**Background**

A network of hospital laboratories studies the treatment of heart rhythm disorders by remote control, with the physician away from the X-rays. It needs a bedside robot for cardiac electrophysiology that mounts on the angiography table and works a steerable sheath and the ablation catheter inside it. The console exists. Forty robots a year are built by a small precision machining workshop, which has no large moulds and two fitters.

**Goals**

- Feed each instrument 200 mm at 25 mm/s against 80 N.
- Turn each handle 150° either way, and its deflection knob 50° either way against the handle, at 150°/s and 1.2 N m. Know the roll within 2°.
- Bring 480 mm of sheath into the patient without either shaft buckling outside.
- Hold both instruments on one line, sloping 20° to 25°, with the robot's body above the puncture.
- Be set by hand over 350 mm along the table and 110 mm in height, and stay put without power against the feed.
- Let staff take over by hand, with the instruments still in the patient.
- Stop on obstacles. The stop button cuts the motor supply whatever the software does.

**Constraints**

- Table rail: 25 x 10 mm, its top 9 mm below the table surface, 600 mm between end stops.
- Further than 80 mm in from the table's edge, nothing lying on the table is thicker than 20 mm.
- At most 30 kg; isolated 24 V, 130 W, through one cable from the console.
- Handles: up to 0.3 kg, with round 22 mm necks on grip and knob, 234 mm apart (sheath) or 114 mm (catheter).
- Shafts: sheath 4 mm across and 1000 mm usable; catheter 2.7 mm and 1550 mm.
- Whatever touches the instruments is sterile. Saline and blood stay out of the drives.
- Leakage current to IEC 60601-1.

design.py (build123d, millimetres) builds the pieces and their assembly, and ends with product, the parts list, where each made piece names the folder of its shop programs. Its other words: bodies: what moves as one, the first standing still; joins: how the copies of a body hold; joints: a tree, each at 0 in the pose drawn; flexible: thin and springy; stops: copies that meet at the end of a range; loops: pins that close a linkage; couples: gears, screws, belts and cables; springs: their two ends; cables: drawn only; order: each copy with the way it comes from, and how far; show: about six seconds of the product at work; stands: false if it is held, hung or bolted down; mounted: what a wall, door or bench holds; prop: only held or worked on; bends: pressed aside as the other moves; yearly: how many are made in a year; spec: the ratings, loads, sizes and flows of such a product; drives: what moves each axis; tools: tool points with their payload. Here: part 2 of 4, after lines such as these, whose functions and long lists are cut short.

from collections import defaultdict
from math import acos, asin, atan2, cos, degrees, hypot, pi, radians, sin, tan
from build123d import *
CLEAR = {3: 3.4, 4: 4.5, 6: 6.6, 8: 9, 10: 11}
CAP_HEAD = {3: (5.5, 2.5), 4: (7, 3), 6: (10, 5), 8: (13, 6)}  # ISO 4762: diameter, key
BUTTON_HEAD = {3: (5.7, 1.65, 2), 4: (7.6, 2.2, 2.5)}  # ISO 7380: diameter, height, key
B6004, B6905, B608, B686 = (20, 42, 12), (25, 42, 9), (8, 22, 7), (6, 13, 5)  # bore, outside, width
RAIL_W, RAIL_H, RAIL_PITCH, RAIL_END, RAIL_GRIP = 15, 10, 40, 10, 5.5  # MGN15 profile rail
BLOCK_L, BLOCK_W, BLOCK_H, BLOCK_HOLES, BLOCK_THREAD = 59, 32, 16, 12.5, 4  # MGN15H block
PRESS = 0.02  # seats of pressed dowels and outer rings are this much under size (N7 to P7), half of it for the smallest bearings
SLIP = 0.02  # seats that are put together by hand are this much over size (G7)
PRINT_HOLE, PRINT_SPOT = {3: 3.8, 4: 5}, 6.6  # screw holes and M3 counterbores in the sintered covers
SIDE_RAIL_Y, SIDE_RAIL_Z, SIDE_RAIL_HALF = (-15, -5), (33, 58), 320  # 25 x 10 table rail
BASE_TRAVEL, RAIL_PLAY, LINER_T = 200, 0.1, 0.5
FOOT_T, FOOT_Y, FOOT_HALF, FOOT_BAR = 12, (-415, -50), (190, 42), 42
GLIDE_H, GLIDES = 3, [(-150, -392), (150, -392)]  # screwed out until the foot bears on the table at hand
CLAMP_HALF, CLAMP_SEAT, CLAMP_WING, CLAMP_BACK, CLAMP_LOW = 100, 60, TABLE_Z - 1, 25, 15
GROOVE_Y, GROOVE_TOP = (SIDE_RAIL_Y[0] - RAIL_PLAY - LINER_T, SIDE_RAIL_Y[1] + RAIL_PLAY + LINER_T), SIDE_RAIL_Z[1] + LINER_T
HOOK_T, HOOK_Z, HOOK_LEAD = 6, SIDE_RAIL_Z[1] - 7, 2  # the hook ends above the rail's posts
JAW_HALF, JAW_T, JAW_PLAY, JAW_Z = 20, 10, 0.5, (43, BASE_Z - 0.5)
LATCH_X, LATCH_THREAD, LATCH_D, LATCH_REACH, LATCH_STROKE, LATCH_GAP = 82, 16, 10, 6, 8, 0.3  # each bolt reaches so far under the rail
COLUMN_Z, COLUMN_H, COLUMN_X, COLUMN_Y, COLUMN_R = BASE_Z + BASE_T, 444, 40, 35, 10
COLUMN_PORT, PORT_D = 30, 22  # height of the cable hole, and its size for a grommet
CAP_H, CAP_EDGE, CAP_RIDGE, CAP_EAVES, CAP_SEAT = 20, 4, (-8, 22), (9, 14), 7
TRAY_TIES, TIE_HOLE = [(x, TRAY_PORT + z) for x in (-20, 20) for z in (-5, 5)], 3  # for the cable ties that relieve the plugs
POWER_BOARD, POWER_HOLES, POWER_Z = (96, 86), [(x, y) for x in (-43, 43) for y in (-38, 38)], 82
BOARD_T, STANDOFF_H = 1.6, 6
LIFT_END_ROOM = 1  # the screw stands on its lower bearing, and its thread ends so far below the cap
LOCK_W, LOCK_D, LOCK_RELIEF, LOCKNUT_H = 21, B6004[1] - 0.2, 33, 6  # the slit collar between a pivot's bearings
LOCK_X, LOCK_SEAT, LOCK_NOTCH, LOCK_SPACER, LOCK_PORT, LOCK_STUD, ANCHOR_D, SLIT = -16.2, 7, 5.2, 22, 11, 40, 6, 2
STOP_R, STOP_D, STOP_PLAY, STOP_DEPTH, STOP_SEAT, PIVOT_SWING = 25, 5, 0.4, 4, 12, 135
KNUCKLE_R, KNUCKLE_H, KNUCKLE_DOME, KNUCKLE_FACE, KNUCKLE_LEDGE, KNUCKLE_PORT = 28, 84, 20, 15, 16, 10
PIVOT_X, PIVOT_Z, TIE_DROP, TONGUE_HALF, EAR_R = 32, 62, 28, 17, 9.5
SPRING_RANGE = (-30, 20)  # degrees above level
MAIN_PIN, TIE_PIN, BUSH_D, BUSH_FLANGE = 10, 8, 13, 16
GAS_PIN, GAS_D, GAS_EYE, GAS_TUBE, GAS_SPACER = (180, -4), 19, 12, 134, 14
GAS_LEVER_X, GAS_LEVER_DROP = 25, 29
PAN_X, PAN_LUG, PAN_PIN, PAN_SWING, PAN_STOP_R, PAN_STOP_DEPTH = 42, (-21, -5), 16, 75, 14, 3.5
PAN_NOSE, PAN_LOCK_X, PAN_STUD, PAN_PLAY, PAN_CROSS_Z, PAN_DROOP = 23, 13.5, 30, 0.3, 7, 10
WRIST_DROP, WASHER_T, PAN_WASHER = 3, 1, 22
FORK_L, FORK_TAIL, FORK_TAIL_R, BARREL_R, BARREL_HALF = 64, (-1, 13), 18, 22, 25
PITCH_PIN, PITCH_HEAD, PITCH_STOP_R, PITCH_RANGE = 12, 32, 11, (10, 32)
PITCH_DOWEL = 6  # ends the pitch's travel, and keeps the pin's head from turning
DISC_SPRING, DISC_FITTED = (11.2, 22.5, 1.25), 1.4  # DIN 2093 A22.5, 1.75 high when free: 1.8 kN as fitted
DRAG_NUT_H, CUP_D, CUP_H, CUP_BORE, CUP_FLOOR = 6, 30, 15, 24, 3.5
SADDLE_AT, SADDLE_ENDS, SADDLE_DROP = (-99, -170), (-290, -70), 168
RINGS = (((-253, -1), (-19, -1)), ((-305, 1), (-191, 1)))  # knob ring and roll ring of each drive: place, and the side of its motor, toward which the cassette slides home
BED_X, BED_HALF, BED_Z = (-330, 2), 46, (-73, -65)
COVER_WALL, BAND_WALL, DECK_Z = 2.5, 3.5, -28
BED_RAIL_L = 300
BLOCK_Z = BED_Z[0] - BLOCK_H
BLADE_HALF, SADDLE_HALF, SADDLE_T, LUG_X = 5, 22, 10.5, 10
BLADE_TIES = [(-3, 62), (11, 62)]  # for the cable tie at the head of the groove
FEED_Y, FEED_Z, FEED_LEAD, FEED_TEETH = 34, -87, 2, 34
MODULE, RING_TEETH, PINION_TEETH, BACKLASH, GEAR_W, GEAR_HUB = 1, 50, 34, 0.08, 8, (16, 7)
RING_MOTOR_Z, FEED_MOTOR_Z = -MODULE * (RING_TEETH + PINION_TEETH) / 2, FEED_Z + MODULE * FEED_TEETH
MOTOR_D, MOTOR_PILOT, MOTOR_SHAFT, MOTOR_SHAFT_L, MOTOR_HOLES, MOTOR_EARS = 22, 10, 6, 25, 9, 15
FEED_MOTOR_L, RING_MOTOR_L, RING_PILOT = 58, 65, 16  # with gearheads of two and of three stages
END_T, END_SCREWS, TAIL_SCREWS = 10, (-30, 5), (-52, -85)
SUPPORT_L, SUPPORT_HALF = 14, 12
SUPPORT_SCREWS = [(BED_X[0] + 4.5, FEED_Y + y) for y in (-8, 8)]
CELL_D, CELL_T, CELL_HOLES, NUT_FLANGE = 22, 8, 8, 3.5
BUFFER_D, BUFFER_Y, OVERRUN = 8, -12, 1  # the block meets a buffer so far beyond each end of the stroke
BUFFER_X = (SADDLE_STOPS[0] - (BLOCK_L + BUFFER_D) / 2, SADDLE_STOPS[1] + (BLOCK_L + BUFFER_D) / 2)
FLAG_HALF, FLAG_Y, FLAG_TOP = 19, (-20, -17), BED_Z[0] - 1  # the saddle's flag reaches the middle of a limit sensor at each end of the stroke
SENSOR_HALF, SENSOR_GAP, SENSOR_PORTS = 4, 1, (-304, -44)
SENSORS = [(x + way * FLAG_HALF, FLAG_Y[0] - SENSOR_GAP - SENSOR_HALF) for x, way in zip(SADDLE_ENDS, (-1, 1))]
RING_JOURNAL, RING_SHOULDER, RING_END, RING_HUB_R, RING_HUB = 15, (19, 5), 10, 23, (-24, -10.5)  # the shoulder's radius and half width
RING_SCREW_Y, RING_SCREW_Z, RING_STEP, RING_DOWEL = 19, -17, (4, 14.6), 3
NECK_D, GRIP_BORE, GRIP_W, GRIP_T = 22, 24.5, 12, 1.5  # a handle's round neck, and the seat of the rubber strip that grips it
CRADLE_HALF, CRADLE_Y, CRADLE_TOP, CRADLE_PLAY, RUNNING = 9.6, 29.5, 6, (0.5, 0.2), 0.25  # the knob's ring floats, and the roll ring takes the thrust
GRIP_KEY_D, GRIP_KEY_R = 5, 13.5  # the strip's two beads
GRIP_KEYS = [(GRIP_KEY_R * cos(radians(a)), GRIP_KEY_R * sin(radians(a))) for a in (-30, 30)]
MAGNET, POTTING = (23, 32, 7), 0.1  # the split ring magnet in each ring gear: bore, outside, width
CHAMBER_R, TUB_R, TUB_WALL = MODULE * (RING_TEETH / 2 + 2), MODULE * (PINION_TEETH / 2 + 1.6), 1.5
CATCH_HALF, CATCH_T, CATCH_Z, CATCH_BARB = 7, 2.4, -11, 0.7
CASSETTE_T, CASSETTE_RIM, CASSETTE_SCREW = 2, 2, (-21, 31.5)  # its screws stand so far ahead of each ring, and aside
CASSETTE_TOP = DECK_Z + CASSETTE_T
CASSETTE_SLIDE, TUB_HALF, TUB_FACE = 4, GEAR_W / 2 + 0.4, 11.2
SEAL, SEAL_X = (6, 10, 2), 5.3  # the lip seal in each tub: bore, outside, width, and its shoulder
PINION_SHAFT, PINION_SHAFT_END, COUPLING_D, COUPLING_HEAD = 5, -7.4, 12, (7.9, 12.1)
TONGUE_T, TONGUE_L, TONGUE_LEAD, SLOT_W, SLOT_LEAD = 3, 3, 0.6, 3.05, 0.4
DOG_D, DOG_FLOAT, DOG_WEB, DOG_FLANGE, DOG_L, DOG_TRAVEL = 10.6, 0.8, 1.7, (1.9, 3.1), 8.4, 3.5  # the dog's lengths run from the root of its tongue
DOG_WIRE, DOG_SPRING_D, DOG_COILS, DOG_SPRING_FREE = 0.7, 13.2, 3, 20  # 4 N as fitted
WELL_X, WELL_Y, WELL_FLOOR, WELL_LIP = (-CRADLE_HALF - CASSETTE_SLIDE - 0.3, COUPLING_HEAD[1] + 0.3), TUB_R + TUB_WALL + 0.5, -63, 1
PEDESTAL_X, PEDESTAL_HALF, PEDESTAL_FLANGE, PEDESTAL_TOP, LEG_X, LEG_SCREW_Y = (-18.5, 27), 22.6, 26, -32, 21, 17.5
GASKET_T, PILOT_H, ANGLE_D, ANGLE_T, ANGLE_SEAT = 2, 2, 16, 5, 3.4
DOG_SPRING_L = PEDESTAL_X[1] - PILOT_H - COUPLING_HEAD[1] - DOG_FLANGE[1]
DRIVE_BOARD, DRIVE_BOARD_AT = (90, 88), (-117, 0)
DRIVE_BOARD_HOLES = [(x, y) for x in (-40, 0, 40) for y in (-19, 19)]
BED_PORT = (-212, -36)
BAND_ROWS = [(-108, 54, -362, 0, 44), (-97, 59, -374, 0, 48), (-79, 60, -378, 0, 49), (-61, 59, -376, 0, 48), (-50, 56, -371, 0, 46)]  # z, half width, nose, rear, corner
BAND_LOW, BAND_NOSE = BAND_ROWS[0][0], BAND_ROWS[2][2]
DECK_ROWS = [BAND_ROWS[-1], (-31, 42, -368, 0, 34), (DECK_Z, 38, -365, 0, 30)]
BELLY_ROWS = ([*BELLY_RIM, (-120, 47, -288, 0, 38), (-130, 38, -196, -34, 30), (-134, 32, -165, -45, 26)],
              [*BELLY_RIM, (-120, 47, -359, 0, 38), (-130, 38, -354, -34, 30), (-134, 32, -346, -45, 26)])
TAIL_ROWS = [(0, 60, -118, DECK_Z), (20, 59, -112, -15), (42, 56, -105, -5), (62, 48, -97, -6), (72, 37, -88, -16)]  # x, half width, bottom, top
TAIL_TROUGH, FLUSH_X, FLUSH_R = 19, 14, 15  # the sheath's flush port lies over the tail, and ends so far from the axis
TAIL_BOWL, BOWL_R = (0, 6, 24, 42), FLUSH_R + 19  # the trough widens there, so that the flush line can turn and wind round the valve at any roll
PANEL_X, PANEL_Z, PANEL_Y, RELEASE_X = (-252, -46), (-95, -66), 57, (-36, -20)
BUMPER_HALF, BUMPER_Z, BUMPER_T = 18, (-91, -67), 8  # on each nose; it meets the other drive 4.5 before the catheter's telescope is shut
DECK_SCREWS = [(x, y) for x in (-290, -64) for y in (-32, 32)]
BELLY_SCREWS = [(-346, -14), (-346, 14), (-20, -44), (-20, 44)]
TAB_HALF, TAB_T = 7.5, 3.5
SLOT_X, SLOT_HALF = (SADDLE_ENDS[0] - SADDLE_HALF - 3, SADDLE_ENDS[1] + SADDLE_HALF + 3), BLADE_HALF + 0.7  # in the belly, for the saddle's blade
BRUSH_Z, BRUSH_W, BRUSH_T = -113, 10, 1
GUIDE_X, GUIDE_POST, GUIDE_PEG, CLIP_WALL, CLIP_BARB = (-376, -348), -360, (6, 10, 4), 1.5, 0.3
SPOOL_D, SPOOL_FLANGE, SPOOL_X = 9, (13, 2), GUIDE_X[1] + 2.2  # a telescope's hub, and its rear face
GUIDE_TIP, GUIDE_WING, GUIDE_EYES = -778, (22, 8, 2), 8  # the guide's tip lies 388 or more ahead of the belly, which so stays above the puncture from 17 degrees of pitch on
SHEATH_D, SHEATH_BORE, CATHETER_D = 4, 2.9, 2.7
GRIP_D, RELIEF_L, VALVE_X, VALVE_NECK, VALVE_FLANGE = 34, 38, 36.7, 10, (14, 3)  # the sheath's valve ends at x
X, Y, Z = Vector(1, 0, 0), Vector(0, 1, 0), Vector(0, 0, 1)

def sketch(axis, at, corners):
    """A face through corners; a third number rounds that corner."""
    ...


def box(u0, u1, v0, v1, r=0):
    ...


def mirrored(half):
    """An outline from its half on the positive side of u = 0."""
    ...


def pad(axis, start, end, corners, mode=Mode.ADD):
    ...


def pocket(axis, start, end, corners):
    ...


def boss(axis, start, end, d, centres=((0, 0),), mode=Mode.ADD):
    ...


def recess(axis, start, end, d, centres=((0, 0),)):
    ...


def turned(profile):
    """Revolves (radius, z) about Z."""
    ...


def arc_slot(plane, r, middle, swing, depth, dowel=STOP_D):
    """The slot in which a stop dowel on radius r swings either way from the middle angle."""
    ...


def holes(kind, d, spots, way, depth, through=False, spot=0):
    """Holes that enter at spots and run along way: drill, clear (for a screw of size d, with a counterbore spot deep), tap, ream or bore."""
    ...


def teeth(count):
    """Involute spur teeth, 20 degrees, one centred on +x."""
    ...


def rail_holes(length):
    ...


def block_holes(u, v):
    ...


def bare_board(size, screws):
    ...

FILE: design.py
def make_wrist_fork():
    """About the pan axis, at the height of the pitch axis."""
    r, gap = FORK_TAIL_R, BLADE_HALF + WASHER_T
    with BuildPart() as part:
        pad("Z", *FORK_TAIL, [(-r, -r, r), (FORK_L, -r), (FORK_L, r), (-r, r, r)])
        boss("Y", -r, r, 2 * BARREL_R, [(FORK_L, 0)])
        fillet([e for e in part.edges().filter_by(Axis.Y) if r < e.center().X < FORK_L], 7)
        boss("Y", -BARREL_HALF, BARREL_HALF, 2 * BARREL_R - 4, [(FORK_L, 0)])
        pocket("Z", -BARREL_R, BARREL_R, box(FORK_L - 30, FORK_L + 30, -gap, gap, gap))
        arc_slot(Plane.XY.offset(FORK_TAIL[0]), PAN_STOP_R, 180, PAN_SWING, PAN_STOP_DEPTH)
        holes("ream", PAN_PIN, [(0, 0, FORK_TAIL[0])], Z, FORK_TAIL[1] - FORK_TAIL[0], through=True)
        holes("ream", STOP_D - PRESS, [(0, r, PAN_CROSS_Z)], -Y, 2 * r, through=True)
        holes("bore", PITCH_HEAD, [(FORK_L, BARREL_HALF, 0)], -Y, BARREL_HALF - gap, through=True)
        holes("ream", PITCH_PIN, [(FORK_L, -BARREL_HALF, 0)], Y, BARREL_HALF - gap, through=True)
        holes("ream", PITCH_DOWEL - PRESS, [(FORK_L, -BARREL_HALF, -PITCH_STOP_R)], Y, BARREL_HALF - gap, through=True)
    return part.part


PAN_HEAD_Z = WRIST_DROP + PAN_LUG[0] - PAN_PLAY
PAN_PIN_PROFILE = [(PAN_WASHER / 2 - 0.8, PAN_HEAD_Z - 3), (PAN_WASHER / 2, PAN_HEAD_Z - 2.2), (PAN_WASHER / 2, PAN_HEAD_Z), (PAN_PIN / 2 - 0.01, PAN_HEAD_Z),
                   (PAN_PIN / 2 - 0.01, FORK_TAIL[1] - 0.6), (PAN_PIN / 2 - 0.6, FORK_TAIL[1])]


def make_pan_pin():
    """Cross-pinned in the fork; its head keeps the fork from lifting."""
    with BuildPart() as part:
        turned([(0, PAN_HEAD_Z - 3), *PAN_PIN_PROFILE, (0, FORK_TAIL[1])])
        holes("ream", STOP_D, [(0, PAN_PIN / 2, PAN_CROSS_Z)], -Y, PAN_PIN, through=True)
    return part.part


PITCH_HEAD_L = BARREL_HALF - BLADE_HALF - WASHER_T
PITCH_SHANK = 2 * BARREL_HALF - PITCH_HEAD_L - 2
PITCH_TIP = PITCH_SHANK + CUP_H + 18
PITCH_PIN_PROFILE = [(PITCH_HEAD / 2 - 1, -PITCH_HEAD_L), (PITCH_HEAD / 2 - 0.02, 1 - PITCH_HEAD_L), (PITCH_HEAD / 2 - 0.02, -0.5), (PITCH_HEAD / 2 - 0.5, 0), (PITCH_PIN / 2 - 0.02, 0), (PITCH_PIN / 2 - 0.02, PITCH_SHANK - 0.5),
                     (PITCH_PIN / 2 - 0.5, PITCH_SHANK), (3.9, PITCH_SHANK), (3.9, PITCH_SHANK + 3), (5, PITCH_SHANK + 3), (5, PITCH_TIP - 1), (4, PITCH_TIP)]


def make_pitch_pin():
    """Its head presses the saddle against the fork's far cheek; M10 at the tip.
    Disc springs under a nut always drag with 10 N m, which carries the drive; the lever raises that to about 45 N m."""
    with BuildPart() as part:
        turned([(0, -PITCH_HEAD_L), *PITCH_PIN_PROFILE, (0, PITCH_TIP)])
        holes("drill", PITCH_DOWEL + 0.2, [(PITCH_STOP_R, 0, 0)], -Z, 8)
    return part.part


CUP_PROFILE = [(CUP_D / 2 - 0.5, 0), (CUP_D / 2, 0.5), (CUP_D / 2, CUP_H - 1.5), (CUP_D / 2 - 1.5, CUP_H)]


def make_pitch_cup():
    """Takes the lever's force past the drag nut and its springs to the fork."""
    with BuildPart() as part:
        turned([(0, 0), *CUP_PROFILE, (0, CUP_H)])
        recess("Z", 0, CUP_H - CUP_FLOOR, CUP_BORE)
        holes("drill", 10.5, [(0, 0, 0)], Z, CUP_H, through=True)
    return part.part


def make_pan_washer():
    with BuildPart() as part:
        boss("Z", 0, WASHER_T, PAN_WASHER)
        recess("Z", 0, WASHER_T, PAN_PIN + 0.3)
    return part.part


def make_pitch_washer():
    with BuildPart() as part:
        boss("Z", 0, WASHER_T, PITCH_HEAD - 0.5)
        recess("Z", 0, WASHER_T, PITCH_PIN + 0.3)
        recess("Z", 0, WASHER_T, PITCH_DOWEL + 0.3, [(PITCH_STOP_R, 0)])
    return part.part


# ---------------------------------------------------------------- inside the drives
def make_saddle():
    """About the pitch axis, square to the drive."""
    top, feed, r = SADDLE_DROP + BLOCK_Z, SADDLE_DROP + FEED_Z, SADDLE_HALF
    low, side = top - SADDLE_T, BLOCK_W / 2 + 2
    with BuildPart() as part:
        pad("Z", low, top, [(-r, FLAG_Y[0], 3), (r, FLAG_Y[0], 3), (r, FEED_Y + 12), (LUG_X, FEED_Y + 12), (LUG_X, side, 4.5), (-r, side, 3)])
        pad("Z", top, feed + 12, box(LUG_X, r, FEED_Y - 11.5, FEED_Y + 12))
        pad("Z", top, SADDLE_DROP + FLAG_TOP, box(-FLAG_HALF, FLAG_HALF, *FLAG_Y))  # flag for the limit sensors
        pad("Y", -BLADE_HALF, BLADE_HALF, [(-r, low), (-r, -r, r), (r, -r, r), (r, low)])
        pocket("Y", -BLADE_HALF, 0, [(r, 23), (r, 29), (7, 29, 11), (7, low - 5, 3), (1, low - 5, 3), (1, 23, 17)])  # cable groove
        arc_slot(Plane((0, BLADE_HALF, 0), x_dir=X, z_dir=-Y), PITCH_STOP_R, -90 - sum(PITCH_RANGE) / 2, (PITCH_RANGE[1] - PITCH_RANGE[0]) / 2, 2 * BLADE_HALF, PITCH_DOWEL)
        holes("ream", PITCH_PIN, [(0, -BLADE_HALF, 0)], Y, 2 * BLADE_HALF, through=True)
        holes("drill", TIE_HOLE, [(x, -BLADE_HALF, z) for x, z in BLADE_TIES], Y, 2 * BLADE_HALF, through=True)
        holes("clear", 3, [(x, y, top) for x, y in block_holes(0, 0)], -Z, SADDLE_T, through=True)
        holes("drill", 10, [(r, FEED_Y, feed)], -X, r - LUG_X, through=True)
        holes("clear", 3, [(r, FEED_Y, feed + z) for z in (-CELL_HOLES, CELL_HOLES)], -X, r - LUG_X, through=True)
    return part.part


def leg_screws(x, side):
    return [(x + side * LEG_X, y) for y in (-LEG_SCREW_Y, LEG_SCREW_Y)]


BED_STANDOFFS = [(DRIVE_BOARD_AT[0] + x, DRIVE_BOARD_AT[1] + y) for x, y in DRIVE_BOARD_HOLES]


def make_bed():
    """Drilled for the pedestals of both drives."""
    (low, top), t = BED_Z, BED_Z[1] - BED_Z[0]
    with BuildPart() as part:
        pad("Z", low, top, box(*BED_X, -BED_HALF, BED_HALF, 2))
        pocket("Z", low, top, box(-262, -88, 23, 39, 8))
        pocket("Z", low, top, box(BED_PORT[0] - 14, BED_PORT[0] + 10, BED_PORT[1] - 7, BED_PORT[1] + 7, 7))
        tapped = [(BED_X[0] + x, 0) for x in rail_holes(BED_RAIL_L)] + [(x, BUFFER_Y) for x in BUFFER_X] + SENSORS + DECK_SCREWS + BED_STANDOFFS
        holes("tap", 3, [(x, y, low) for x, y in tapped], Z, t, through=True)
        holes("clear", 4, [(x, y, low) for drive in RINGS for ring in drive for x, y in leg_screws(*ring)], Z, t, through=True, spot=4.5)
        holes("clear", 3, [(x, y, top) for x, y in SUPPORT_SCREWS], -Z, t, through=True, spot=3.5)
        holes("drill", 8, [(x, BED_PORT[1], low) for x in SENSOR_PORTS], Z, t, through=True)  # sensor leads
        holes("tap", 4, [(BED_X[1], y, low + t / 2) for y in END_SCREWS], -X, 13)
    return part.part


def make_end_plate():
    with BuildPart() as part:
        pad("X", 0, END_T, box(-BED_HALF, BED_HALF + 2, FEED_Z - 12, FEED_MOTOR_Z + 12, 11))
        holes("ream", MOTOR_PILOT, [(0, FEED_Y, FEED_MOTOR_Z)], X, END_T, through=True)
        holes("clear", 3, [(END_T, FEED_Y + y, FEED_MOTOR_Z) for y in (-MOTOR_HOLES, MOTOR_HOLES)], -X, END_T, through=True, spot=4)
        holes("drill", 10.5, [(0, FEED_Y, FEED_Z)], X, END_T, through=True)
        holes("bore", B686[1] - PRESS / 2, [(0, FEED_Y, FEED_Z)], X, B686[2])
        holes("clear", 4, [(END_T, y, sum(BED_Z) / 2) for y in END_SCREWS], -X, END_T, through=True)
        holes("tap", 3, [(END_T, 0, z) for z in TAIL_SCREWS], -X, END_T, through=True)
    return part.part


def make_screw_support():
    """About the feed screw's axis; x = 0 is the bed's front end."""
    top = BED_Z[0] - FEED_Z
    with BuildPart() as part:
        pad("X", 0, SUPPORT_L, [(-SUPPORT_HALF, top), (-SUPPORT_HALF, -11, 8), (SUPPORT_HALF, -11, 8), (SUPPORT_HALF, top)])
        holes("drill", 10.5, [(SUPPORT_L, 0, 0)], -X, SUPPORT_L, through=True)
        holes("bore", B686[1] - PRESS / 2, [(SUPPORT_L, 0, 0)], -X, B686[2])
        holes("tap", 3, [(x - BED_X[0], y - FEED_Y, top) for x, y in SUPPORT_SCREWS], -Z, 8)
    return part.part


WELL_PLAN = box(*WELL_X, -WELL_Y, WELL_Y, 4.2)
FLANGE_PLAN = box(*PEDESTAL_X, -PEDESTAL_FLANGE, PEDESTAL_FLANGE, 2)


def make_pedestal():
    """A dry well for one of the cassette's tubs, about the catheter's axis. The motor is on the +x side, with the coupling's dog shut in
    behind a lip of its bore; the angle sensor is on the other."""
    far, face = PEDESTAL_X
    with BuildPart() as part:
        pad("Z", BED_Z[1], PEDESTAL_TOP, box(far, face, -PEDESTAL_HALF, PEDESTAL_HALF, 2))
        pad("Z", PEDESTAL_TOP - 4, PEDESTAL_TOP, FLANGE_PLAN)
        pocket("Z", WELL_FLOOR, PEDESTAL_TOP, WELL_PLAN)
        holes("drill", DOG_D + 2, [(face, 0, RING_MOTOR_Z)], -X, face - WELL_X[1], through=True)
        holes("bore", RING_PILOT, [(face, 0, RING_MOTOR_Z)], -X, face - WELL_X[1] - WELL_LIP)
        holes("tap", 3, [(face, y, RING_MOTOR_Z) for y in (-MOTOR_EARS, MOTOR_EARS)], -X, 8.5)
        holes("bore", ANGLE_D, [(far, 0, RING_MOTOR_Z)], X, ANGLE_SEAT)
        holes("tap", 4, [(x, y, BED_Z[1]) for x, y in leg_screws(0, 1)], Z, 11)
    return part.part


def make_well_gasket():
    """The deck squeezes it by a quarter."""
    with BuildPart() as part:
        pad("Z", 0, GASKET_T, FLANGE_PLAN)
        pocket("Z", 0, GASKET_T, WELL_PLAN)
    return part.part


def cradle(play):
    """The seat of a ring gear, open upward, over the tub of its pinion. The tub's only opening to the robot, on the +x side, takes the shaft's lip seal."""
    half, inner, seat, tub, rib = CRADLE_HALF, RING_SHOULDER[1] + play, RING_JOURNAL + RUNNING, TUB_R + TUB_WALL, CRADLE_Y + 3
    floor, lead, catch = RING_MOTOR_Z - tub, CRADLE_TOP - 3, CATCH_HALF + RUNNING
    with BuildPart() as part:
        pad("Z", floor, DECK_Z, box(-half, TUB_FACE, -tub, tub, 4))
        pad("X", -half - 1, TUB_FACE + 1, mirrored([(tub + 0.1, DECK_Z), (tub + 0.1, floor + 10), (tub - 6, floor)]), Mode.INTERSECT)
        pad("Y", -tub - 1, tub + 1, [(TUB_FACE + 0.1, DECK_Z), (TUB_FACE + 0.1, floor + 4), (TUB_FACE - 2, floor), (2 - half, floor), (-half - 0.1, floor + 4), (-half - 0.1, DECK_Z)], Mode.INTERSECT)
        pad("Z", DECK_Z, CRADLE_TOP, box(-half, half, -rib, rib))
        pocket("X", -inner, inner, mirrored([(CHAMBER_R, CRADLE_TOP), (CHAMBER_R, -CHAMBER_R, CHAMBER_R)]))
        pocket("X", -TUB_HALF, TUB_HALF, mirrored([(TUB_R, 0), (TUB_R, RING_MOTOR_Z - TUB_R, TUB_R)]))
        pocket("X", -half, half, mirrored([(seat + 2, CRADLE_TOP), (seat, lead), (seat, -seat, seat)]))
        pocket("Y", -CHAMBER_R, CHAMBER_R, mirrored([(inner + 1.5, CRADLE_TOP), (inner, lead)]))
        for start, end, d in ((PINION_SHAFT_END - 0.6, 0, PINION_SHAFT + 0.4), (0, SEAL_X, SEAL[0] + 1.6), (SEAL_X, TUB_FACE, SEAL[1]), (SEAL_X + SEAL[2], TUB_FACE, COUPLING_D + 0.4)):
            recess("X", start, end, d, [(0, RING_MOTOR_Z)])
        for side in (-1, 1):  # the way and the ledge for each of the cap's catches
            ledge = CRADLE_Y - CATCH_BARB - 0.5
            pocket("X", -catch, catch, [(side * y, z) for y, z in ((rib, CRADLE_TOP), (CRADLE_Y, CRADLE_TOP), (CRADLE_Y, CATCH_Z), (ledge, CATCH_Z), (ledge, CASSETTE_TOP), (rib, CASSETTE_TOP))])
    return part.part


def cassette_screws(rings):
    return [(x + CASSETTE_SCREW[0], side * CASSETTE_SCREW[1]) for x, _ in rings for side in (-1, 1)]


def peg_plan(x, play):
    return box(x - GUIDE_PEG[0] / 2 - play, x + GUIDE_PEG[0] / 2 + play, -GUIDE_PEG[1] / 2 - play, GUIDE_PEG[1] / 2 + play)


def cassette(rings):
    """The single-use tray that covers a deck, with the drape taped to its rim. Only the slotted heads of its pinions' shafts, on the dry side of their seals, meet the robot.
    It is laid on and slid toward the motors; slid back, it lifts off at any angle of the shafts."""
    _, half, nose, rear, r = DECK_ROWS[-1]
    rear -= CASSETTE_SLIDE
    plan = lambda inset: [(rear - inset, inset - half, 2), (rear - inset, half - inset, 2), (nose + inset, half - inset, r - inset), (nose + inset, inset - half, r - inset)]
    top, cradles = CASSETTE_TOP + CASSETTE_RIM, [Pos(x, 0, 0) * Rot(0, 0, 90 - 90 * side) * cradle(play) for (x, side), play in zip(rings, CRADLE_PLAY)]
    with BuildPart() as part:
        pad("Z", DECK_Z, top, plan(1))
        pocket("Z", CASSETTE_TOP, top, plan(2.5))
        for x, _ in rings:
            pocket("Z", DECK_Z, CASSETTE_TOP, box(x - CRADLE_HALF, x + CRADLE_HALF, -CHAMBER_R, CHAMBER_R))
        add(cradles)
        boss("Z", CASSETTE_TOP, top, 10, cassette_screws(rings))
        recess("Z", DECK_Z, top, PRINT_HOLE[4], cassette_screws(rings))
        pad("Z", CASSETTE_TOP, CASSETTE_TOP + GUIDE_PEG[2], peg_plan((GUIDE_POST + GUIDE_X[1]) / 2, 0))
    return part.part


def make_sheath_cassette():
    return cassette(RINGS[0])


def make_catheter_cassette():
    return cassette(RINGS[1])


def make_ring_cap():
    """Snaps onto a cradle, and comes off when the lip of a catch is pulled outward."""
    face, barb, hook = CRADLE_Y + RUNNING, CRADLE_Y - CATCH_BARB, CATCH_Z - 0.15
    back, end = face + CATCH_T, hook - 4
    with BuildPart() as part:
        boss("X", -CRADLE_HALF, CRADLE_HALF, 2 * CRADLE_Y)
        pad("X", -CRADLE_HALF, CRADLE_HALF, mirrored([(back, 0), (back, CRADLE_TOP + 5, 3)]))
        pocket("X", -CRADLE_HALF, CRADLE_HALF, box(-back, back, -back, CRADLE_TOP))
        recess("X", -CRADLE_HALF, CRADLE_HALF, 2 * (RING_JOURNAL + RUNNING))
        recess("X", -RING_SHOULDER[1] - CRADLE_PLAY[0], RING_SHOULDER[1] + CRADLE_PLAY[0], 2 * CHAMBER_R)
        for side in (-1, 1):
            pad("X", -CATCH_HALF, CATCH_HALF, [(side * y, z) for y, z in ((face, CRADLE_TOP), (face, hook), (barb, hook), (barb, hook - 0.6), (face + 0.5, end), (back + 3, end), (back + 3, end + 1.5), (back, end + 3), (back, CRADLE_TOP))])
    return part.part


def gear_blank(count):
    return MODULE * (count / 2 + 1)


RING_PROFILE = [(RING_HUB_R - 0.5, RING_HUB[0]), (RING_HUB_R, RING_HUB[0] + 0.5), (RING_HUB_R, RING_HUB[1]), (RING_JOURNAL, RING_HUB[1]), (RING_JOURNAL, -RING_SHOULDER[1]), (RING_SHOULDER[0], -RING_SHOULDER[1]),
                RING_SHOULDER, (RING_JOURNAL, RING_SHOULDER[1]), (RING_JOURNAL, RING_END - 0.4), (RING_JOURNAL - 0.4, RING_END)]
MAGNET_GROOVE = (-MAGNET[2] / 2 - POTTING, MAGNET[2] / 2 + POTTING)

def make_ring_gear():
    """One of the two equal halves that two thumbscrews clamp round a handle's neck; they part between two teeth.
    The parting is set on the handle's seam, with the knob at neutral; that is the zero of the magnet in its groove."""
    (front, _), r = RING_HUB, gear_blank(RING_TEETH) + 1
    with BuildPart() as part:
        turned([(0, front), *RING_PROFILE, (0, RING_END)])
        extrude(teeth(RING_TEETH), GEAR_W, dir=Z)
        holes("bore", NECK_D + 0.4, [(0, 0, front)], Z, RING_END - front, through=True)
        holes("bore", GRIP_BORE, [(0, 0, front)], Z, GRIP_W)
        recess("Z", front, front + GRIP_W, GRIP_KEY_D, GRIP_KEYS)
        recess("Z", *MAGNET_GROOVE, MAGNET[1] + 2 * POTTING)
        pocket("Z", front, RING_END, box(-r, 0, -r, r))
        pocket("Z", *RING_HUB, box(RING_STEP[0], r, RING_STEP[1], r))
        holes("clear", 3, [(0, RING_SCREW_Y, RING_SCREW_Z)], X, RING_STEP[0], through=True)
        holes("tap", 3, [(0, -RING_SCREW_Y, RING_SCREW_Z)], X, 7)
        holes("ream", RING_DOWEL - PRESS, [(0, RING_SCREW_Y, 0)], X, 5)
        holes("ream", RING_DOWEL + SLIP, [(0, -RING_SCREW_Y, 0)], X, 4)
    return part.part


def make_grip_strip():
    """Its two beads key it in a ring gear's half and carry the torque, with no glue; it slides out for washing.
    Drawn at its free thickness, a sixth of which the handle presses in."""
    with BuildPart() as part:
        boss("Z", 0, GRIP_W, GRIP_BORE)
        boss("Z", 0, GRIP_W, GRIP_KEY_D, GRIP_KEYS)
        recess("Z", 0, GRIP_W, GRIP_BORE - 2 * GRIP_T)
        pocket("Z", 0, GRIP_W, box(-GRIP_BORE, 0.5, -GRIP_BORE, GRIP_BORE))
    return part.part


def make_pinion():
    with BuildPart() as part:
        extrude(teeth(PINION_TEETH), GEAR_W, dir=Z)
        holes("ream", PINION_SHAFT, [(0, 0, GEAR_W / 2)], -Z, GEAR_W, through=True)
    return part.part


PINION_SHAFT_PROFILE = [(PINION_SHAFT / 2 - 0.3, PINION_SHAFT_END), (PINION_SHAFT / 2 - 0.03, PINION_SHAFT_END + 0.3), (PINION_SHAFT / 2 - 0.03, -GEAR_W / 2 - 0.5), (PINION_SHAFT / 2 + 0.015, -GEAR_W / 2),
                        (PINION_SHAFT / 2 + 0.015, GEAR_W / 2), (SEAL[0] / 2 - 0.2, GEAR_W / 2), (SEAL[0] / 2, GEAR_W / 2 + 0.6), (SEAL[0] / 2, COUPLING_HEAD[0]),
                        (COUPLING_D / 2, COUPLING_HEAD[0]), (COUPLING_D / 2, COUPLING_HEAD[1] - 0.5), (COUPLING_D / 2 - 0.5, COUPLING_HEAD[1])]
SLOT_DEPTH = TONGUE_L + 0.2


def make_pinion_shaft():
    """Pressed through the seal into its pinion, up to the shoulder; the dog's tongue snaps into the slot in its head."""
    face, half = COUPLING_HEAD[1], SLOT_W / 2
    with BuildPart() as part:
        turned([(0, PINION_SHAFT_END), *PINION_SHAFT_PROFILE, (0, face)])
        pocket("Y", -COUPLING_D, COUPLING_D, mirrored([(half + SLOT_LEAD, face), (half, face - SLOT_LEAD), (half, face - SLOT_DEPTH)]))
    return part.part


DOG_FLANGE_R = RING_PILOT / 2 - DOG_FLOAT
DOG_PROFILE = [(DOG_D / 2 - 0.3, -TONGUE_L), (DOG_D / 2, 0.3 - TONGUE_L), (DOG_D / 2, DOG_FLANGE[0]), (DOG_FLANGE_R, DOG_FLANGE[0]), (DOG_FLANGE_R, DOG_FLANGE[1]),
               (DOG_D / 2, DOG_FLANGE[1]), (DOG_D / 2, DOG_L - 0.3), (DOG_D / 2 - 0.3, DOG_L)]


def make_coupling_dog():
    """A sprung Oldham disc: its fork slides on the motor's flats, and its tongue lies across them, which takes up 0.8 of offset.
    A cassette pushes it back at any angle, and the tongue finds the slot within half a turn of the motor."""
    half = TONGUE_T / 2
    with BuildPart() as part:
        turned([(0, -TONGUE_L), *DOG_PROFILE, (0, DOG_L)])
        for side in (-1, 1):
            pocket("Y", -DOG_D, DOG_D, [(side * x, z) for x, z in ((half, 0), (half, TONGUE_LEAD - TONGUE_L), (half - TONGUE_LEAD, -TONGUE_L), (DOG_D, -TONGUE_L), (DOG_D, 0))])
        pocket("Z", DOG_WEB, DOG_L, box(-DOG_D, DOG_D, -SLOT_W / 2, SLOT_W / 2))
    return part.part


def make_dog_spring():
    """As fitted."""
    with BuildPart() as part:
        boss("Z", 0, DOG_SPRING_L, DOG_SPRING_D)
        recess("Z", 0, DOG_SPRING_L, DOG_SPRING_D - 2 * DOG_WIRE)
    return part.part


GEAR_END, GEAR_SCREW_Z = -GEAR_W / 2 - GEAR_HUB[1], -(GEAR_W + GEAR_HUB[1]) / 2


def make_feed_gear():
    with BuildPart() as part:
        extrude(teeth(FEED_TEETH), GEAR_W, dir=Z)
        boss("Z", GEAR_END, 0, GEAR_HUB[0])
        holes("ream", MOTOR_SHAFT, [(0, 0, GEAR_W / 2)], -Z, GEAR_W + GEAR_HUB[1], through=True)
        holes("tap", 3, [(0, GEAR_HUB[0] / 2, GEAR_SCREW_Z)], -Y, 6, through=True)
    return part.part


def make_drive_board():
    return bare_board(DRIVE_BOARD, DRIVE_BOARD_HOLES)


# ---------------------------------------------------------------- the drives' covers
def hull(rows, ruled=False):
    """A body through plan views with a rounded nose."""
    with BuildPart() as body:
        loft([sketch("Z", z, [(rear, -half), (rear, half), (nose, half, r), (nose, -half, r)]) for z, half, nose, rear, r in rows], ruled=ruled)
    return body.part


def inside(rows, wall, shifts):
    """The rows of the room in a hull, each moved up by its shift; it runs out at the rear."""
    return [(z + shift, half - wall, nose + wall, rear + 1, r - wall) for (z, half, nose, rear, r), shift in zip(rows, shifts)]


def make_band():
    skin = hull(BAND_ROWS)
    with BuildPart() as shelf:  # for the belly's front screws; it runs into the wall of the nose
        pad("Z", BAND_LOW, BAND_LOW + 8, box(BAND_NOSE, -339, -38, 38))
        add(Pos(1, 0, 0) * skin, mode=Mode.INTERSECT)
    with BuildPart() as part:
        add(skin)
        add(hull(inside(BAND_ROWS, BAND_WALL, (-0.5, 0, 0, 0, 0.5))), mode=Mode.SUBTRACT)
        for x, y in DECK_SCREWS:
            edge = 58 if y > 0 else -58
            pad("Z", BED_Z[1], BED_Z[1] + TAB_T, box(x - TAB_HALF, x + TAB_HALF, *sorted((y * 0.8, edge))))
        add(shelf.part)
        for x, y in BELLY_SCREWS[2:]:
            pad("Z", BAND_LOW, BAND_LOW + 8, box(x - 6, x + 6, *sorted((y * 0.87, y * 1.21))))
        recess("Z", BED_Z[1], BED_Z[1] + TAB_T, PRINT_HOLE[3], DECK_SCREWS)
        recess("Z", BAND_LOW, BAND_LOW + 8, 4, BELLY_SCREWS)
        for side in (-1, 1):
            pad("Y", *sorted((side * (PANEL_Y - COVER_WALL), side * PANEL_Y)), box(PANEL_X[0] - 3, RELEASE_X[1] + 3, PANEL_Z[0] - 3, PANEL_Z[1] + 3, 6))
            pocket("Y", *sorted((side * PANEL_Y, side * (PANEL_Y + 4))), box(*PANEL_X, *PANEL_Z, 6))
        pocket("Y", -PANEL_Y - 4, -PANEL_Y, box(*RELEASE_X, *PANEL_Z, 3))  # the key lies sunk in it, safe from elbows and drapes
        recess("Y", -PANEL_Y, -50, 4, [(sum(RELEASE_X) / 2, sum(PANEL_Z) / 2)])  # the key's lead
        pad("X", BAND_NOSE, BAND_NOSE + 5.5, box(-BUMPER_HALF, BUMPER_HALF, *BUMPER_Z, 4))
        recess("X", BAND_NOSE - 1, BAND_NOSE + 10, 4, [(0, sum(BUMPER_Z) / 2)])  # the bumper's lead
    return part.part


def deck(rings):
    with BuildPart() as part:
        add(hull(DECK_ROWS, ruled=True))
        add(hull(inside(DECK_ROWS[:2], COVER_WALL + 0.7, (-0.5, 0.5)), ruled=True), mode=Mode.SUBTRACT)
        boss("Z", BED_Z[1] + TAB_T, DECK_Z - 1, 11, DECK_SCREWS)
        recess("Z", BED_Z[1], DECK_Z, PRINT_HOLE[3], DECK_SCREWS)
        recess("Z", DECK_Z - 3.5, DECK_Z, PRINT_SPOT, DECK_SCREWS)
        boss("Z", DECK_Z - 9.5, DECK_Z - 1, 10, cassette_screws(rings))
        recess("Z", DECK_Z - 7.5, DECK_Z, 5, cassette_screws(rings))  # blind, for inserts
        for x, side in rings:
            pocket("Z", PEDESTAL_TOP, DECK_Z, [(x + side * u, v, r) for u, v, r in WELL_PLAN])
    return part.part


def make_sheath_deck():
    return deck(RINGS[0])


def make_catheter_deck():
    return deck(RINGS[1])


def belly(rows):
    skin = hull(rows, ruled=True)
    with BuildPart() as posts:
        boss("Z", rows[-1][0], BAND_LOW, 11, BELLY_SCREWS)
        pad("Z", rows[-1][0], BRUSH_Z, box(SLOT_X[0] - 3, SLOT_X[1] + 3, -BRUSH_W, BRUSH_W, 3))  # the slot's rim carries the brushes
        add(Pos(0, 0, 1) * skin, mode=Mode.INTERSECT)
    with BuildPart() as part:
        add(skin)
        add(hull(inside(rows, COVER_WALL, [1] + 4 * [COVER_WALL]), ruled=True), mode=Mode.SUBTRACT)
        add(posts.part)
        boss("Z", BAND_LOW - 3, BAND_LOW, 10, BELLY_SCREWS)
        recess("Z", rows[-1][0], BAND_LOW, PRINT_HOLE[3], BELLY_SCREWS)
        recess("Z", rows[-1][0], BAND_LOW - 3, PRINT_SPOT, BELLY_SCREWS)
        pocket("Z", rows[-1][0], BAND_LOW, box(*SLOT_X, -SLOT_HALF, SLOT_HALF, 2))
    return part.part


def make_sheath_belly():
    return belly(BELLY_ROWS[0])


def make_catheter_belly():
    return belly(BELLY_ROWS[1])


def tail_body(wall):
    sections = []
    for k, (x, half, low, top) in enumerate(TAIL_ROWS):
        shrink = wall * (1 + 0.15 * k)
        half, low, top, x = half - shrink, low + shrink, top - shrink, x - wall * (k in (0, len(TAIL_ROWS) - 1))
        height = top - low
        sections.append(sketch("X", x, mirrored([(0.79 * half, low, 8), (half, low + 0.22 * height, 16), (half, top - 0.26 * height, 16), (0.7 * half, top, 8)])))
    (seam, start, end, out), rear, lean = TAIL_BOWL, TAIL_ROWS[-1][0] + 1, 0.4 * wall
    trough = [(seam - 6, 0), (seam - 6, TAIL_TROUGH + 1.4 * wall), (start - lean, BOWL_R + wall, 4 + wall), (end + lean, BOWL_R + wall, 8 + wall), (out + lean, TAIL_TROUGH + wall, 8 - wall), (rear, TAIL_TROUGH + wall), (rear, 0)]
    with BuildPart() as body:
        loft(sections)
        revolve(sketch("Y", 0, trough), Axis.X, mode=Mode.SUBTRACT)
    return body.part


def make_tail():
    face, screws = BED_X[1] + END_T, [(0, z) for z in TAIL_SCREWS]
    with BuildPart() as part:
        add(tail_body(0))
        add(tail_body(COVER_WALL), mode=Mode.SUBTRACT)
        boss("X", face, TAIL_ROWS[-1][0] - 1, 12, screws[:1])
        boss("X", face, TAIL_ROWS[-1][0] - 3.5, 12, screws[1:])
        recess("X", face, face + 4, PRINT_HOLE[3], screws)
        recess("X", face + 4, TAIL_ROWS[-1][0], PRINT_SPOT, screws)
        for y in (-21, -7, 7, 21):  # vents in the underside
            pocket("Z", TAIL_ROWS[0][2], TAIL_SCREWS[1] - 10, box(14, 44, y - 1.2, y + 1.2, 1.2))
    return part.part


def make_nose_guide():
    """A clip, open upward, for a telescope's hub. About the catheter's axis; x = 0 is its rear face."""
    length, post, r = GUIDE_X[1] - GUIDE_X[0], GUIDE_X[1] - GUIDE_POST, SPOOL_D / 2 + 0.1
    mouth, top = SPOOL_D / 2 - CLIP_BARB, r + CLIP_WALL
    with BuildPart() as part:
        pad("X", -post, 0, mirrored([(10, CASSETTE_TOP), (10, CASSETTE_TOP + 8), (3, -r)]))
        boss("X", -length, 0, 2 * top)
        pad("X", -length, 0, mirrored([(top - 0.3, 1.5), (top + 1.5, top)]))
        recess("X", -length, 0, 2 * r)
        pocket("X", -length, 0, mirrored([(mouth, 0), (mouth, 2.4), (top, top)]))
        pocket("Z", CASSETTE_TOP, CASSETTE_TOP + GUIDE_PEG[2] + 0.3, peg_plan(-post / 2, 0.2))
    return part.part


# ---------------------------------------------------------------- bought parts
def key_socket(top, key, depth):
    pocket("Z", top - depth, top, [(key / 3**0.5 * cos(k * pi / 3), key / 3**0.5 * sin(k * pi / 3)) for k in range(6)])


def make_cap_screw(m, length):
    head, key = CAP_HEAD[m]
    with BuildPart() as part:
        turned([(0, -length), (0.38 * m, -length), (m / 2, 0.12 * m - length), (m / 2, 0), (head / 2, 0), (head / 2, 0.9 * m), (0.45 * head, m), (0, m)])
        key_socket(m, key, 0.55 * m)
    return part.part


def make_button_screw(m, length):
    head, height, key = BUTTON_HEAD[m]
    with BuildPart() as part:
        turned([(0, -length), (0.38 * m, -length), (m / 2, 0.12 * m - length), (m / 2, 0), (head / 2, 0), (head / 2, 0.15 * height), (0.42 * head, 0.5 * height), (0.24 * head, height), (0, height)])
        key_socket(height, key, 0.6 * height)
    return part.part


def make_set_screw(m, length):
    with BuildPart() as part:
        turned([(0, -length), (0.38 * m, -length), (m / 2, 0.12 * m - length), (m / 2, 0), (0, 0)])
        key_socket(0, m / 2, 0.48 * m)
    return part.part


def make_dowel(d, length):
    with BuildPart() as part:
        turned([(0, 0), (0.4 * d, 0), (d / 2, 0.1 * d), (d / 2, length - 0.1 * d), (0.4 * d, length), (0, length)])
    return part.part


def make_ring(bore, outside, width):
    """Washers, sleeves and bearing rings."""
    with BuildPart() as part:
        boss("Z", 0, width, outside)
        recess("Z", 0, width, bore)
    return part.part


def make_inner_ring(size):
    return make_ring(size[0], 0.68 * size[0] + 0.32 * size[1], size[2])


def make_outer_ring(size, gap=0.6):
    return make_ring(0.68 * size[0] + 0.32 * size[1] + gap, size[1], size[2])


def make_insert(m):
    with BuildPart() as part:
        boss("Z", -6, 0, m + 1)
        recess("Z", -6, 0, m)
    return part.part


def make_hexagon(bore, across, height):
    with BuildPart() as part:
        pad("Z", 0, height, [(across / 3**0.5 * cos(k * pi / 3), across / 3**0.5 * sin(k * pi / 3)) for k in range(6)])
        recess("Z", 0, height, bore)
    return part.part


def make_standoff():
    with BuildPart() as part:
        add(make_hexagon(3, 5.5, STANDOFF_H))
        boss("Z", -6, 0.5, 3)
    return part.part


def make_thumbscrew():
    with BuildPart() as part:
        turned([(0, -10), (1.6, -10), (2, -9.6), (2, 0), (4, 0), (4, 5), (5.5, 6), (5.5, 10), (5, 10.5), (0, 10.5)])
    return part.part


def make_ring_screw():
    with BuildPart() as part:
        turned([(0, -10), (1.2, -10), (1.5, -9.7), (1.5, 0), (4, 0), (4, 5), (3.5, 5.5), (0, 5.5)])
    return part.part


def make_magnet():
    """One half; the pair is magnetised across its parting, so a north and a south half draw together, and two alike push apart."""
    with BuildPart() as part:
        add(make_ring(*MAGNET))
        pocket("Z", 0, MAGNET[2], box(-MAGNET[1], 2 * POTTING, -MAGNET[1], MAGNET[1]))
    return part.part


def make_angle_sensor():
    with BuildPart() as part:
        boss("Z", 0, ANGLE_T, ANGLE_D - 0.1)
    return part.part


def make_bumper():
    with BuildPart() as part:
        pad("X", -BUMPER_T, 0, box(-BUMPER_HALF, BUMPER_HALF, *BUMPER_Z, 4))
        fillet(part.faces().sort_by(Axis.X)[0].edges(), 2)
    return part.part


LATCH_NOSE, LATCH_COLLAR = GROOVE_Y[1] + 0.4 - CLAMP_BACK, 6


def make_latch_body():
    """z = 0 is the face that bears on the clamp."""
    with BuildPart() as part:
        add(make_hexagon(6.1, 19, LATCH_COLLAR))
        boss("Z", LATCH_NOSE, 0, LATCH_THREAD)
        recess("Z", LATCH_NOSE, 0, 6.1)
        recess("Z", LATCH_NOSE, LATCH_NOSE + 12 + LATCH_STROKE, LATCH_D + 0.06)
    return part.part


def make_latch_bolt():
    """Its spring holds it out. The ramp on its -x side rides over the rail as the robot is lowered; pulled and turned, its knob stays back."""
    r, tip, ramp = LATCH_D / 2, SIDE_RAIL_Y[1] - LATCH_REACH - CLAMP_BACK, LATCH_REACH + 1.5
    with BuildPart() as part:
        turned([(0, tip), (r, tip), (r, LATCH_NOSE + 12), (3, LATCH_NOSE + 12), (3, LATCH_COLLAR), (8, LATCH_COLLAR), (8, LATCH_COLLAR + 10), (12.5, LATCH_COLLAR + 13), (12.5, LATCH_COLLAR + 19, 3), (0, LATCH_COLLAR + 19)])
        pocket("Y", -r, r, [(-r - 1, tip), (ramp - r, tip), (-r - 1, tip + ramp + 1)])
    return part.part


def make_clamp_liner():
    """Cut away over the jaw, and skived where the rail enters."""
    (near, far), top, low = GROOVE_Y, GROOVE_TOP, SIDE_RAIL_Z[0] + 3
    with BuildPart() as part:
        pad("X", -CLAMP_HALF, CLAMP_HALF, [(near, HOOK_Z + HOOK_LEAD), (near, top), (far, top), (far, low), (far - LINER_T, low + HOOK_LEAD),
                                           (far - LINER_T, top - LINER_T), (near + LINER_T, top - LINER_T), (near + LINER_T, HOOK_Z + HOOK_LEAD)])
        pocket("Z", low, top, box(-JAW_HALF - 1, JAW_HALF + 1, SIDE_RAIL_Y[1] - 1, far))
    return part.part


def make_glide():
    with BuildPart() as part:
        turned([(0, -GLIDE_H), (11, -GLIDE_H), (12.5, 1.5 - GLIDE_H), (12.5, 0), (4, 0), (4, FOOT_T - 1), (3, FOOT_T), (0, FOOT_T)])
        key_socket(FOOT_T, 4, 4)
    return part.part


def make_cam_lever(stud):
    """Closed, past its dead centre; z = 0 is the face of its thrust washer, and the arm lies toward -x."""
    with BuildPart() as part:
        turned([(0, -stud), (2.4, -stud), (3, 0.6 - stud), (3, 0), (7.5, 0), (7.5, 3), (0, 3)])
        boss("Y", -7, 7, 17, [(0, 11)])
        pad("Y", -6, 6, [(0, 13), (0, 19), (-70, 27, 2), (-70, 22, 2), (-14, 16, 6)])
    return part.part


def make_pan_sleeve():
    with BuildPart() as part:
        add(make_ring(PAN_PIN + 0.02, PAN_PIN + 2, 15))
        pocket("Z", 0, 15, box(0, PAN_PIN, -SLIT / 4, SLIT / 4))
    return part.part


def make_hole_plug():
    with BuildPart() as part:
        turned([(0, -6), (KNUCKLE_PORT / 2 - 0.5, -6), (KNUCKLE_PORT / 2 + 0.1, -4), (KNUCKLE_PORT / 2 + 0.1, 0), (7, 0), (7, 1.5, 1), (0, 1.5)])
    return part.part


def make_clamping_lever(stud=0):
    """Tapped, or with a stud. z = 0 is its hub's face; the arm leans 20 degrees away from it."""
    length, lean = 95, tan(radians(20))
    with BuildPart() as part:
        turned([(0, 0), (9.5, 0), (9.5, 10), (13.5, 10), (13, 37, 4), (0, 37)])
        pad("Y", -7, 7, [(0, 19), (0, 33), (-length, 30 + length * lean, 3), (-length, 21 + length * lean, 3)])
        if stud:
            turned([(0, -stud), (4, -stud), (5, 1 - stud), (5, 0), (0, 0)])
        else:
            recess("Z", 0, 18, 10)
    return part.part


def make_disc_spring():
    """As fitted."""
    (bore, outside, t), cone = DISC_SPRING, DISC_FITTED - DISC_SPRING[2]
    with BuildPart() as part:
        turned([(outside / 2, 0), (outside / 2, t), (bore / 2, DISC_FITTED), (bore / 2, cone)])
    return part.part


def make_grommet(wall):
    """The wall lies between z = 0 and its thickness."""
    r, lip = PORT_D / 2, PORT_D / 2 + 2
    with BuildPart() as part:
        turned([(r - 2, -2, 1), (lip, -2, 1), (lip, 0), (r, 0), (r, wall), (lip, wall), (lip, wall + 2, 1), (r - 2, wall + 2, 1)])
    return part.part


def make_brush(k):
    """One of the two that close a belly's slot."""
    with BuildPart() as part:
        pad("Z", 0, BRUSH_T, box(*SLOT_X, 0.1, BRUSH_W))
        pocket("Z", 0, BRUSH_T, box(SADDLE_AT[k] - SADDLE_HALF - 0.5, SADDLE_AT[k] + SADDLE_HALF + 0.5, 0, BLADE_HALF + 0.2))  # the bristles that the blade bends aside
    return part.part


def make_rail(length):
    with BuildPart() as part:
        pad("X", 0, length, mirrored([(RAIL_W / 2, 0), (RAIL_W / 2, 6), (RAIL_W / 2 - 1, 6), (RAIL_W / 2 - 1, 8), (RAIL_W / 2, 8), (RAIL_W / 2, RAIL_H)]))
        holes("clear", 3, [(x, 0, RAIL_H) for x in rail_holes(length)], -Z, RAIL_H, through=True, spot=RAIL_H - RAIL_GRIP)
    return part.part


def make_rail_block():
    side = RAIL_W / 2 + 0.03
    with BuildPart() as part:
        pad("X", -BLOCK_L / 2, BLOCK_L / 2, mirrored([(BLOCK_W / 2, BLOCK_H), (BLOCK_W / 2, 4), (side, 4), (side, 6.03), (side - 1, 6.03), (side - 1, 7.97), (side, 7.97), (side, RAIL_H + 0.3)]))
        recess("Z", BLOCK_H - BLOCK_THREAD, BLOCK_H, 3, block_holes(0, 0))
    return part.part


def make_lift_screw():
    with BuildPart() as part:
        boss("Z", 0, COLUMN_H - LIFT_END_ROOM, 12)
        boss("Z", -B608[2], COLUMN_H + CAP_H + 18, B608[0])
        pocket("Z", COLUMN_H + CAP_H + 1, COLUMN_H + CAP_H + 18, box(B608[0] / 2 - 0.5, 5, -4, 4))
    return part.part


def make_flange_nut(bore, body, length, flange, thick, hole, at):
    """Its flange lies below z = 0, its body runs along length."""
    with BuildPart() as part:
        boss("Z", -thick, 0, flange)
        boss("Z", *sorted((0, length)), body)
        recess("Z", -30, 30, bore + 0.1)
        recess("Z", -thick, 0, hole, [(-at, 0), (at, 0)])
    return part.part


def make_locknut():
    with BuildPart() as part:
        turned([(10, 0), (13, 0), (16, -1), (16, -LOCKNUT_H), (10, -LOCKNUT_H)])
        for k in range(4):
            extrude(Rot(0, 0, 90 * k) * sketch("Z", -LOCKNUT_H, box(14, 17, -2, 2)), LOCKNUT_H, dir=Z, mode=Mode.SUBTRACT)
    return part.part


def gas_length(angle):
    """Eye to eye, with the spring link at that angle above level."""
    return hypot(GAS_PIN[0] + TIE_DROP * sin(radians(angle)), GAS_PIN[1] + TIE_DROP * cos(radians(angle)))


GAS_PISTON = 90  # from the rod's eye


def gas_eye():
    boss("Y", -GAS_EYE / 2, GAS_EYE / 2, 15)
    recess("Y", -GAS_EYE / 2, GAS_EYE / 2, TIE_PIN + 0.06)


def make_gas_tube():
    """About its eye; it runs toward -x."""
    with BuildPart() as part:
        boss("X", -GAS_TUBE, -12, GAS_D)
        boss("X", -12, -5, 10)
        gas_eye()
        recess("X", -GAS_TUBE, -GAS_PISTON, 8.06)
        recess("X", GAS_PISTON - gas_length(SPRING_RANGE[1]), GAS_PISTON + 8 - gas_length(SPRING_RANGE[0]), 15.06)
    return part.part


def make_gas_rod():
    with BuildPart() as part:
        boss("X", 5, GAS_PISTON, 8)
        boss("X", GAS_PISTON, GAS_PISTON + 8, 15)
        gas_eye()
    return part.part


def make_gas_lever():
    """Opens the valve while it is held; no power is needed to lift the drive off the patient."""
    x = GAS_LEVER_X
    with BuildPart() as part:
        boss("X", x - 4, x + 4, 14)
        pad("Y", -4, 4, [(x - 3, 0), (x - 3, -GAS_LEVER_DROP, 2), (x + 5, -GAS_LEVER_DROP, 2), (x + 3, 0)])
        recess("X", x - 4, x + 4, 8)
    return part.part


def make_gearmotor(length, flanged):
    """z = 0 is its mounting face; gearhead, motor and encoder lie below."""
    r, seam, pilot = MOTOR_D / 2, 34 - length, (RING_PILOT if flanged else MOTOR_PILOT) / 2 - 0.02
    with BuildPart() as part:
        turned([(0, -length), (r - 1, -length), (r - 1, 6 - length), (r, 6 - length), (r, seam - 1), (r - 0.5, seam - 1), (r - 0.5, seam), (r, seam), (r, 0), (pilot, 0), (pilot, PILOT_H), (0, PILOT_H)])
        if flanged:
            pad("Z", -3, 0, box(-MOTOR_EARS - 4, MOTOR_EARS + 4, -5, 5, 4))
            recess("Z", -3, 0, CLEAR[3], [(-MOTOR_EARS, 0), (MOTOR_EARS, 0)])
        else:
            recess("Z", -5, 0, 3, [(-MOTOR_HOLES, 0), (MOTOR_HOLES, 0)])
        recess("Z", -8, PILOT_H, MOTOR_SHAFT + 0.05)
    return part.part


def shaft_flat(start, end):
    pocket("Z", start, end, box(-3, 3, MOTOR_SHAFT / 2 - 0.5, 4))


def make_tongue_shaft():
    start, end = PILOT_H + 0.5, PEDESTAL_X[1] - COUPLING_HEAD[1] - DOG_WEB - DOG_TRAVEL
    with BuildPart() as part:
        boss("Z", -8, end, MOTOR_SHAFT)
        for side in (-1, 1):
            pocket("Z", start, end, box(*sorted((side * TONGUE_T / 2, side * MOTOR_SHAFT)), -MOTOR_SHAFT, MOTOR_SHAFT))
    return part.part


def make_motor_shaft():
    with BuildPart() as part:
        boss("Z", -8, MOTOR_SHAFT_L, MOTOR_SHAFT)
        shaft_flat(12, MOTOR_SHAFT_L)
    return part.part


FEED_L = BED_X[1] - BED_X[0] - SUPPORT_L


def make_feed_screw():
    """z = 0 is its rear shoulder."""
    with BuildPart() as part:
        boss("Z", -FEED_L, 0, 8)
        boss("Z", -FEED_L - B686[2], MOTOR_SHAFT_L, B686[0])
        shaft_flat(12, MOTOR_SHAFT_L)
    return part.part


CELL_TAPS = [(CELL_HOLES, 0), (-CELL_HOLES, 0), (0, CELL_HOLES), (0, -CELL_HOLES)]


def make_load_cell():
    with BuildPart() as part:
        add(make_ring(9, CELL_D, CELL_T))
        recess("Z", 0, CELL_T, 3, CELL_TAPS)
    return part.part


def make_buffer():
    """Struck from the side: a steel pin on a collar, in a urethane sleeve. Drawn as one solid"""
    with BuildPart() as part:
        boss("Z", 0, 12, BUFFER_D)
        boss("Z", -6, 0, 3)
    return part.part


def make_limit_sensor():
    with BuildPart() as part:
        pad("Z", 0, 7, box(-10, 10, -SENSOR_HALF, SENSOR_HALF, 1))
        recess("Z", 0, 7, CLEAR[3])
    return part.part


def make_release_key():
    with BuildPart() as part:
        pad("Y", -1.2, 0, box(RELEASE_X[0] + 0.5, RELEASE_X[1] - 0.5, PANEL_Z[0] + 0.5, PANEL_Z[1] - 0.5, 2.5))
    return part.part


def make_panel_part(thread, depth, profile):
    """A button or socket with a threaded barrel; z = 0 is the panel's face."""
    with BuildPart() as part:
        turned([(0, -depth), (thread / 2 - 1, -depth), (thread / 2 - 1, -10), (thread / 2, -10), (thread / 2, 0), *profile])
    return part.part


def make_computer():
    with BuildPart() as part:
        pad("Z", -25, 0, box(-POWER_BOARD[0] / 2, POWER_BOARD[0] / 2, -POWER_BOARD[1] / 2, POWER_BOARD[1] / 2, 4))
        for x in range(-40, 41, 10):
            pocket("Z", -25, -20, box(x - 2.5, x + 2.5, -POWER_BOARD[1], POWER_BOARD[1]))
        recess("Z", -6, 0, 3, POWER_HOLES)
    return part.part


def make_handle_knob():
    """The deflection knob with its strain relief; z = 0 is the middle of its ring gear."""
    with BuildPart() as part:
        turned([(2.2, -RELIEF_L), (4, -RELIEF_L), (9, -28), (NECK_D / 2, -27), (NECK_D / 2, 12), (5.03, 12), (5.03, 0), (2.2, 0)])
    return part.part


def make_sheath_handle():
    """With its haemostatic valve and flush port; z = 0 is the middle of the knob's ring gear."""
    roll, end, r, neck = RINGS[0][1][0] - RINGS[0][0][0], VALVE_X - RINGS[0][0][0], GRIP_D / 2, NECK_D / 2
    flange, collar = VALVE_FLANGE[0] / 2, end - VALVE_FLANGE[1]
    with BuildPart() as part:
        boss("X", -FLUSH_R, 0, 5, [(0, FLUSH_X - RINGS[0][0][0])])
        turned([(0, 0), (5, 0), (5, 12), (r - 2, 12), (r + 1, 20, 10), (r - 1.5, roll / 2, 200), (r, roll - 36, 10), (r - 3, roll - 27), (neck, roll - 27), (neck, roll + 20), (8, roll + 22),
                (8, collar - 7), (VALVE_NECK / 2, collar - 7), (VALVE_NECK / 2, collar), (flange, collar), (flange, end), (0, end)])
        recess("Z", 0, end, SHEATH_BORE)
    return part.part

def make_sheath_shaft():
    with BuildPart() as part:
        boss("Z", GUIDE_TIP - RINGS[0][0][0], 0, SHEATH_D)
        recess("Z", GUIDE_TIP - RINGS[0][0][0], 0, SHEATH_BORE)
    return part.part


def make_catheter_handle():
    """With the socket for its lead in the rear end."""
    roll, end, r, neck = RINGS[1][1][0] - RINGS[1][0][0], 225, GRIP_D / 2, NECK_D / 2
    with BuildPart() as part:
        turned([(0, 0), (5, 0), (5, 12), (neck, 12), (neck, roll + 12), (r - 2, roll + 12), (r, roll + 20, 10), (r - 2.5, roll + 60, 200), (r + 1, end - 1, 5), (6, end), (6, end - 10), (0, end - 10)])
    return part.part
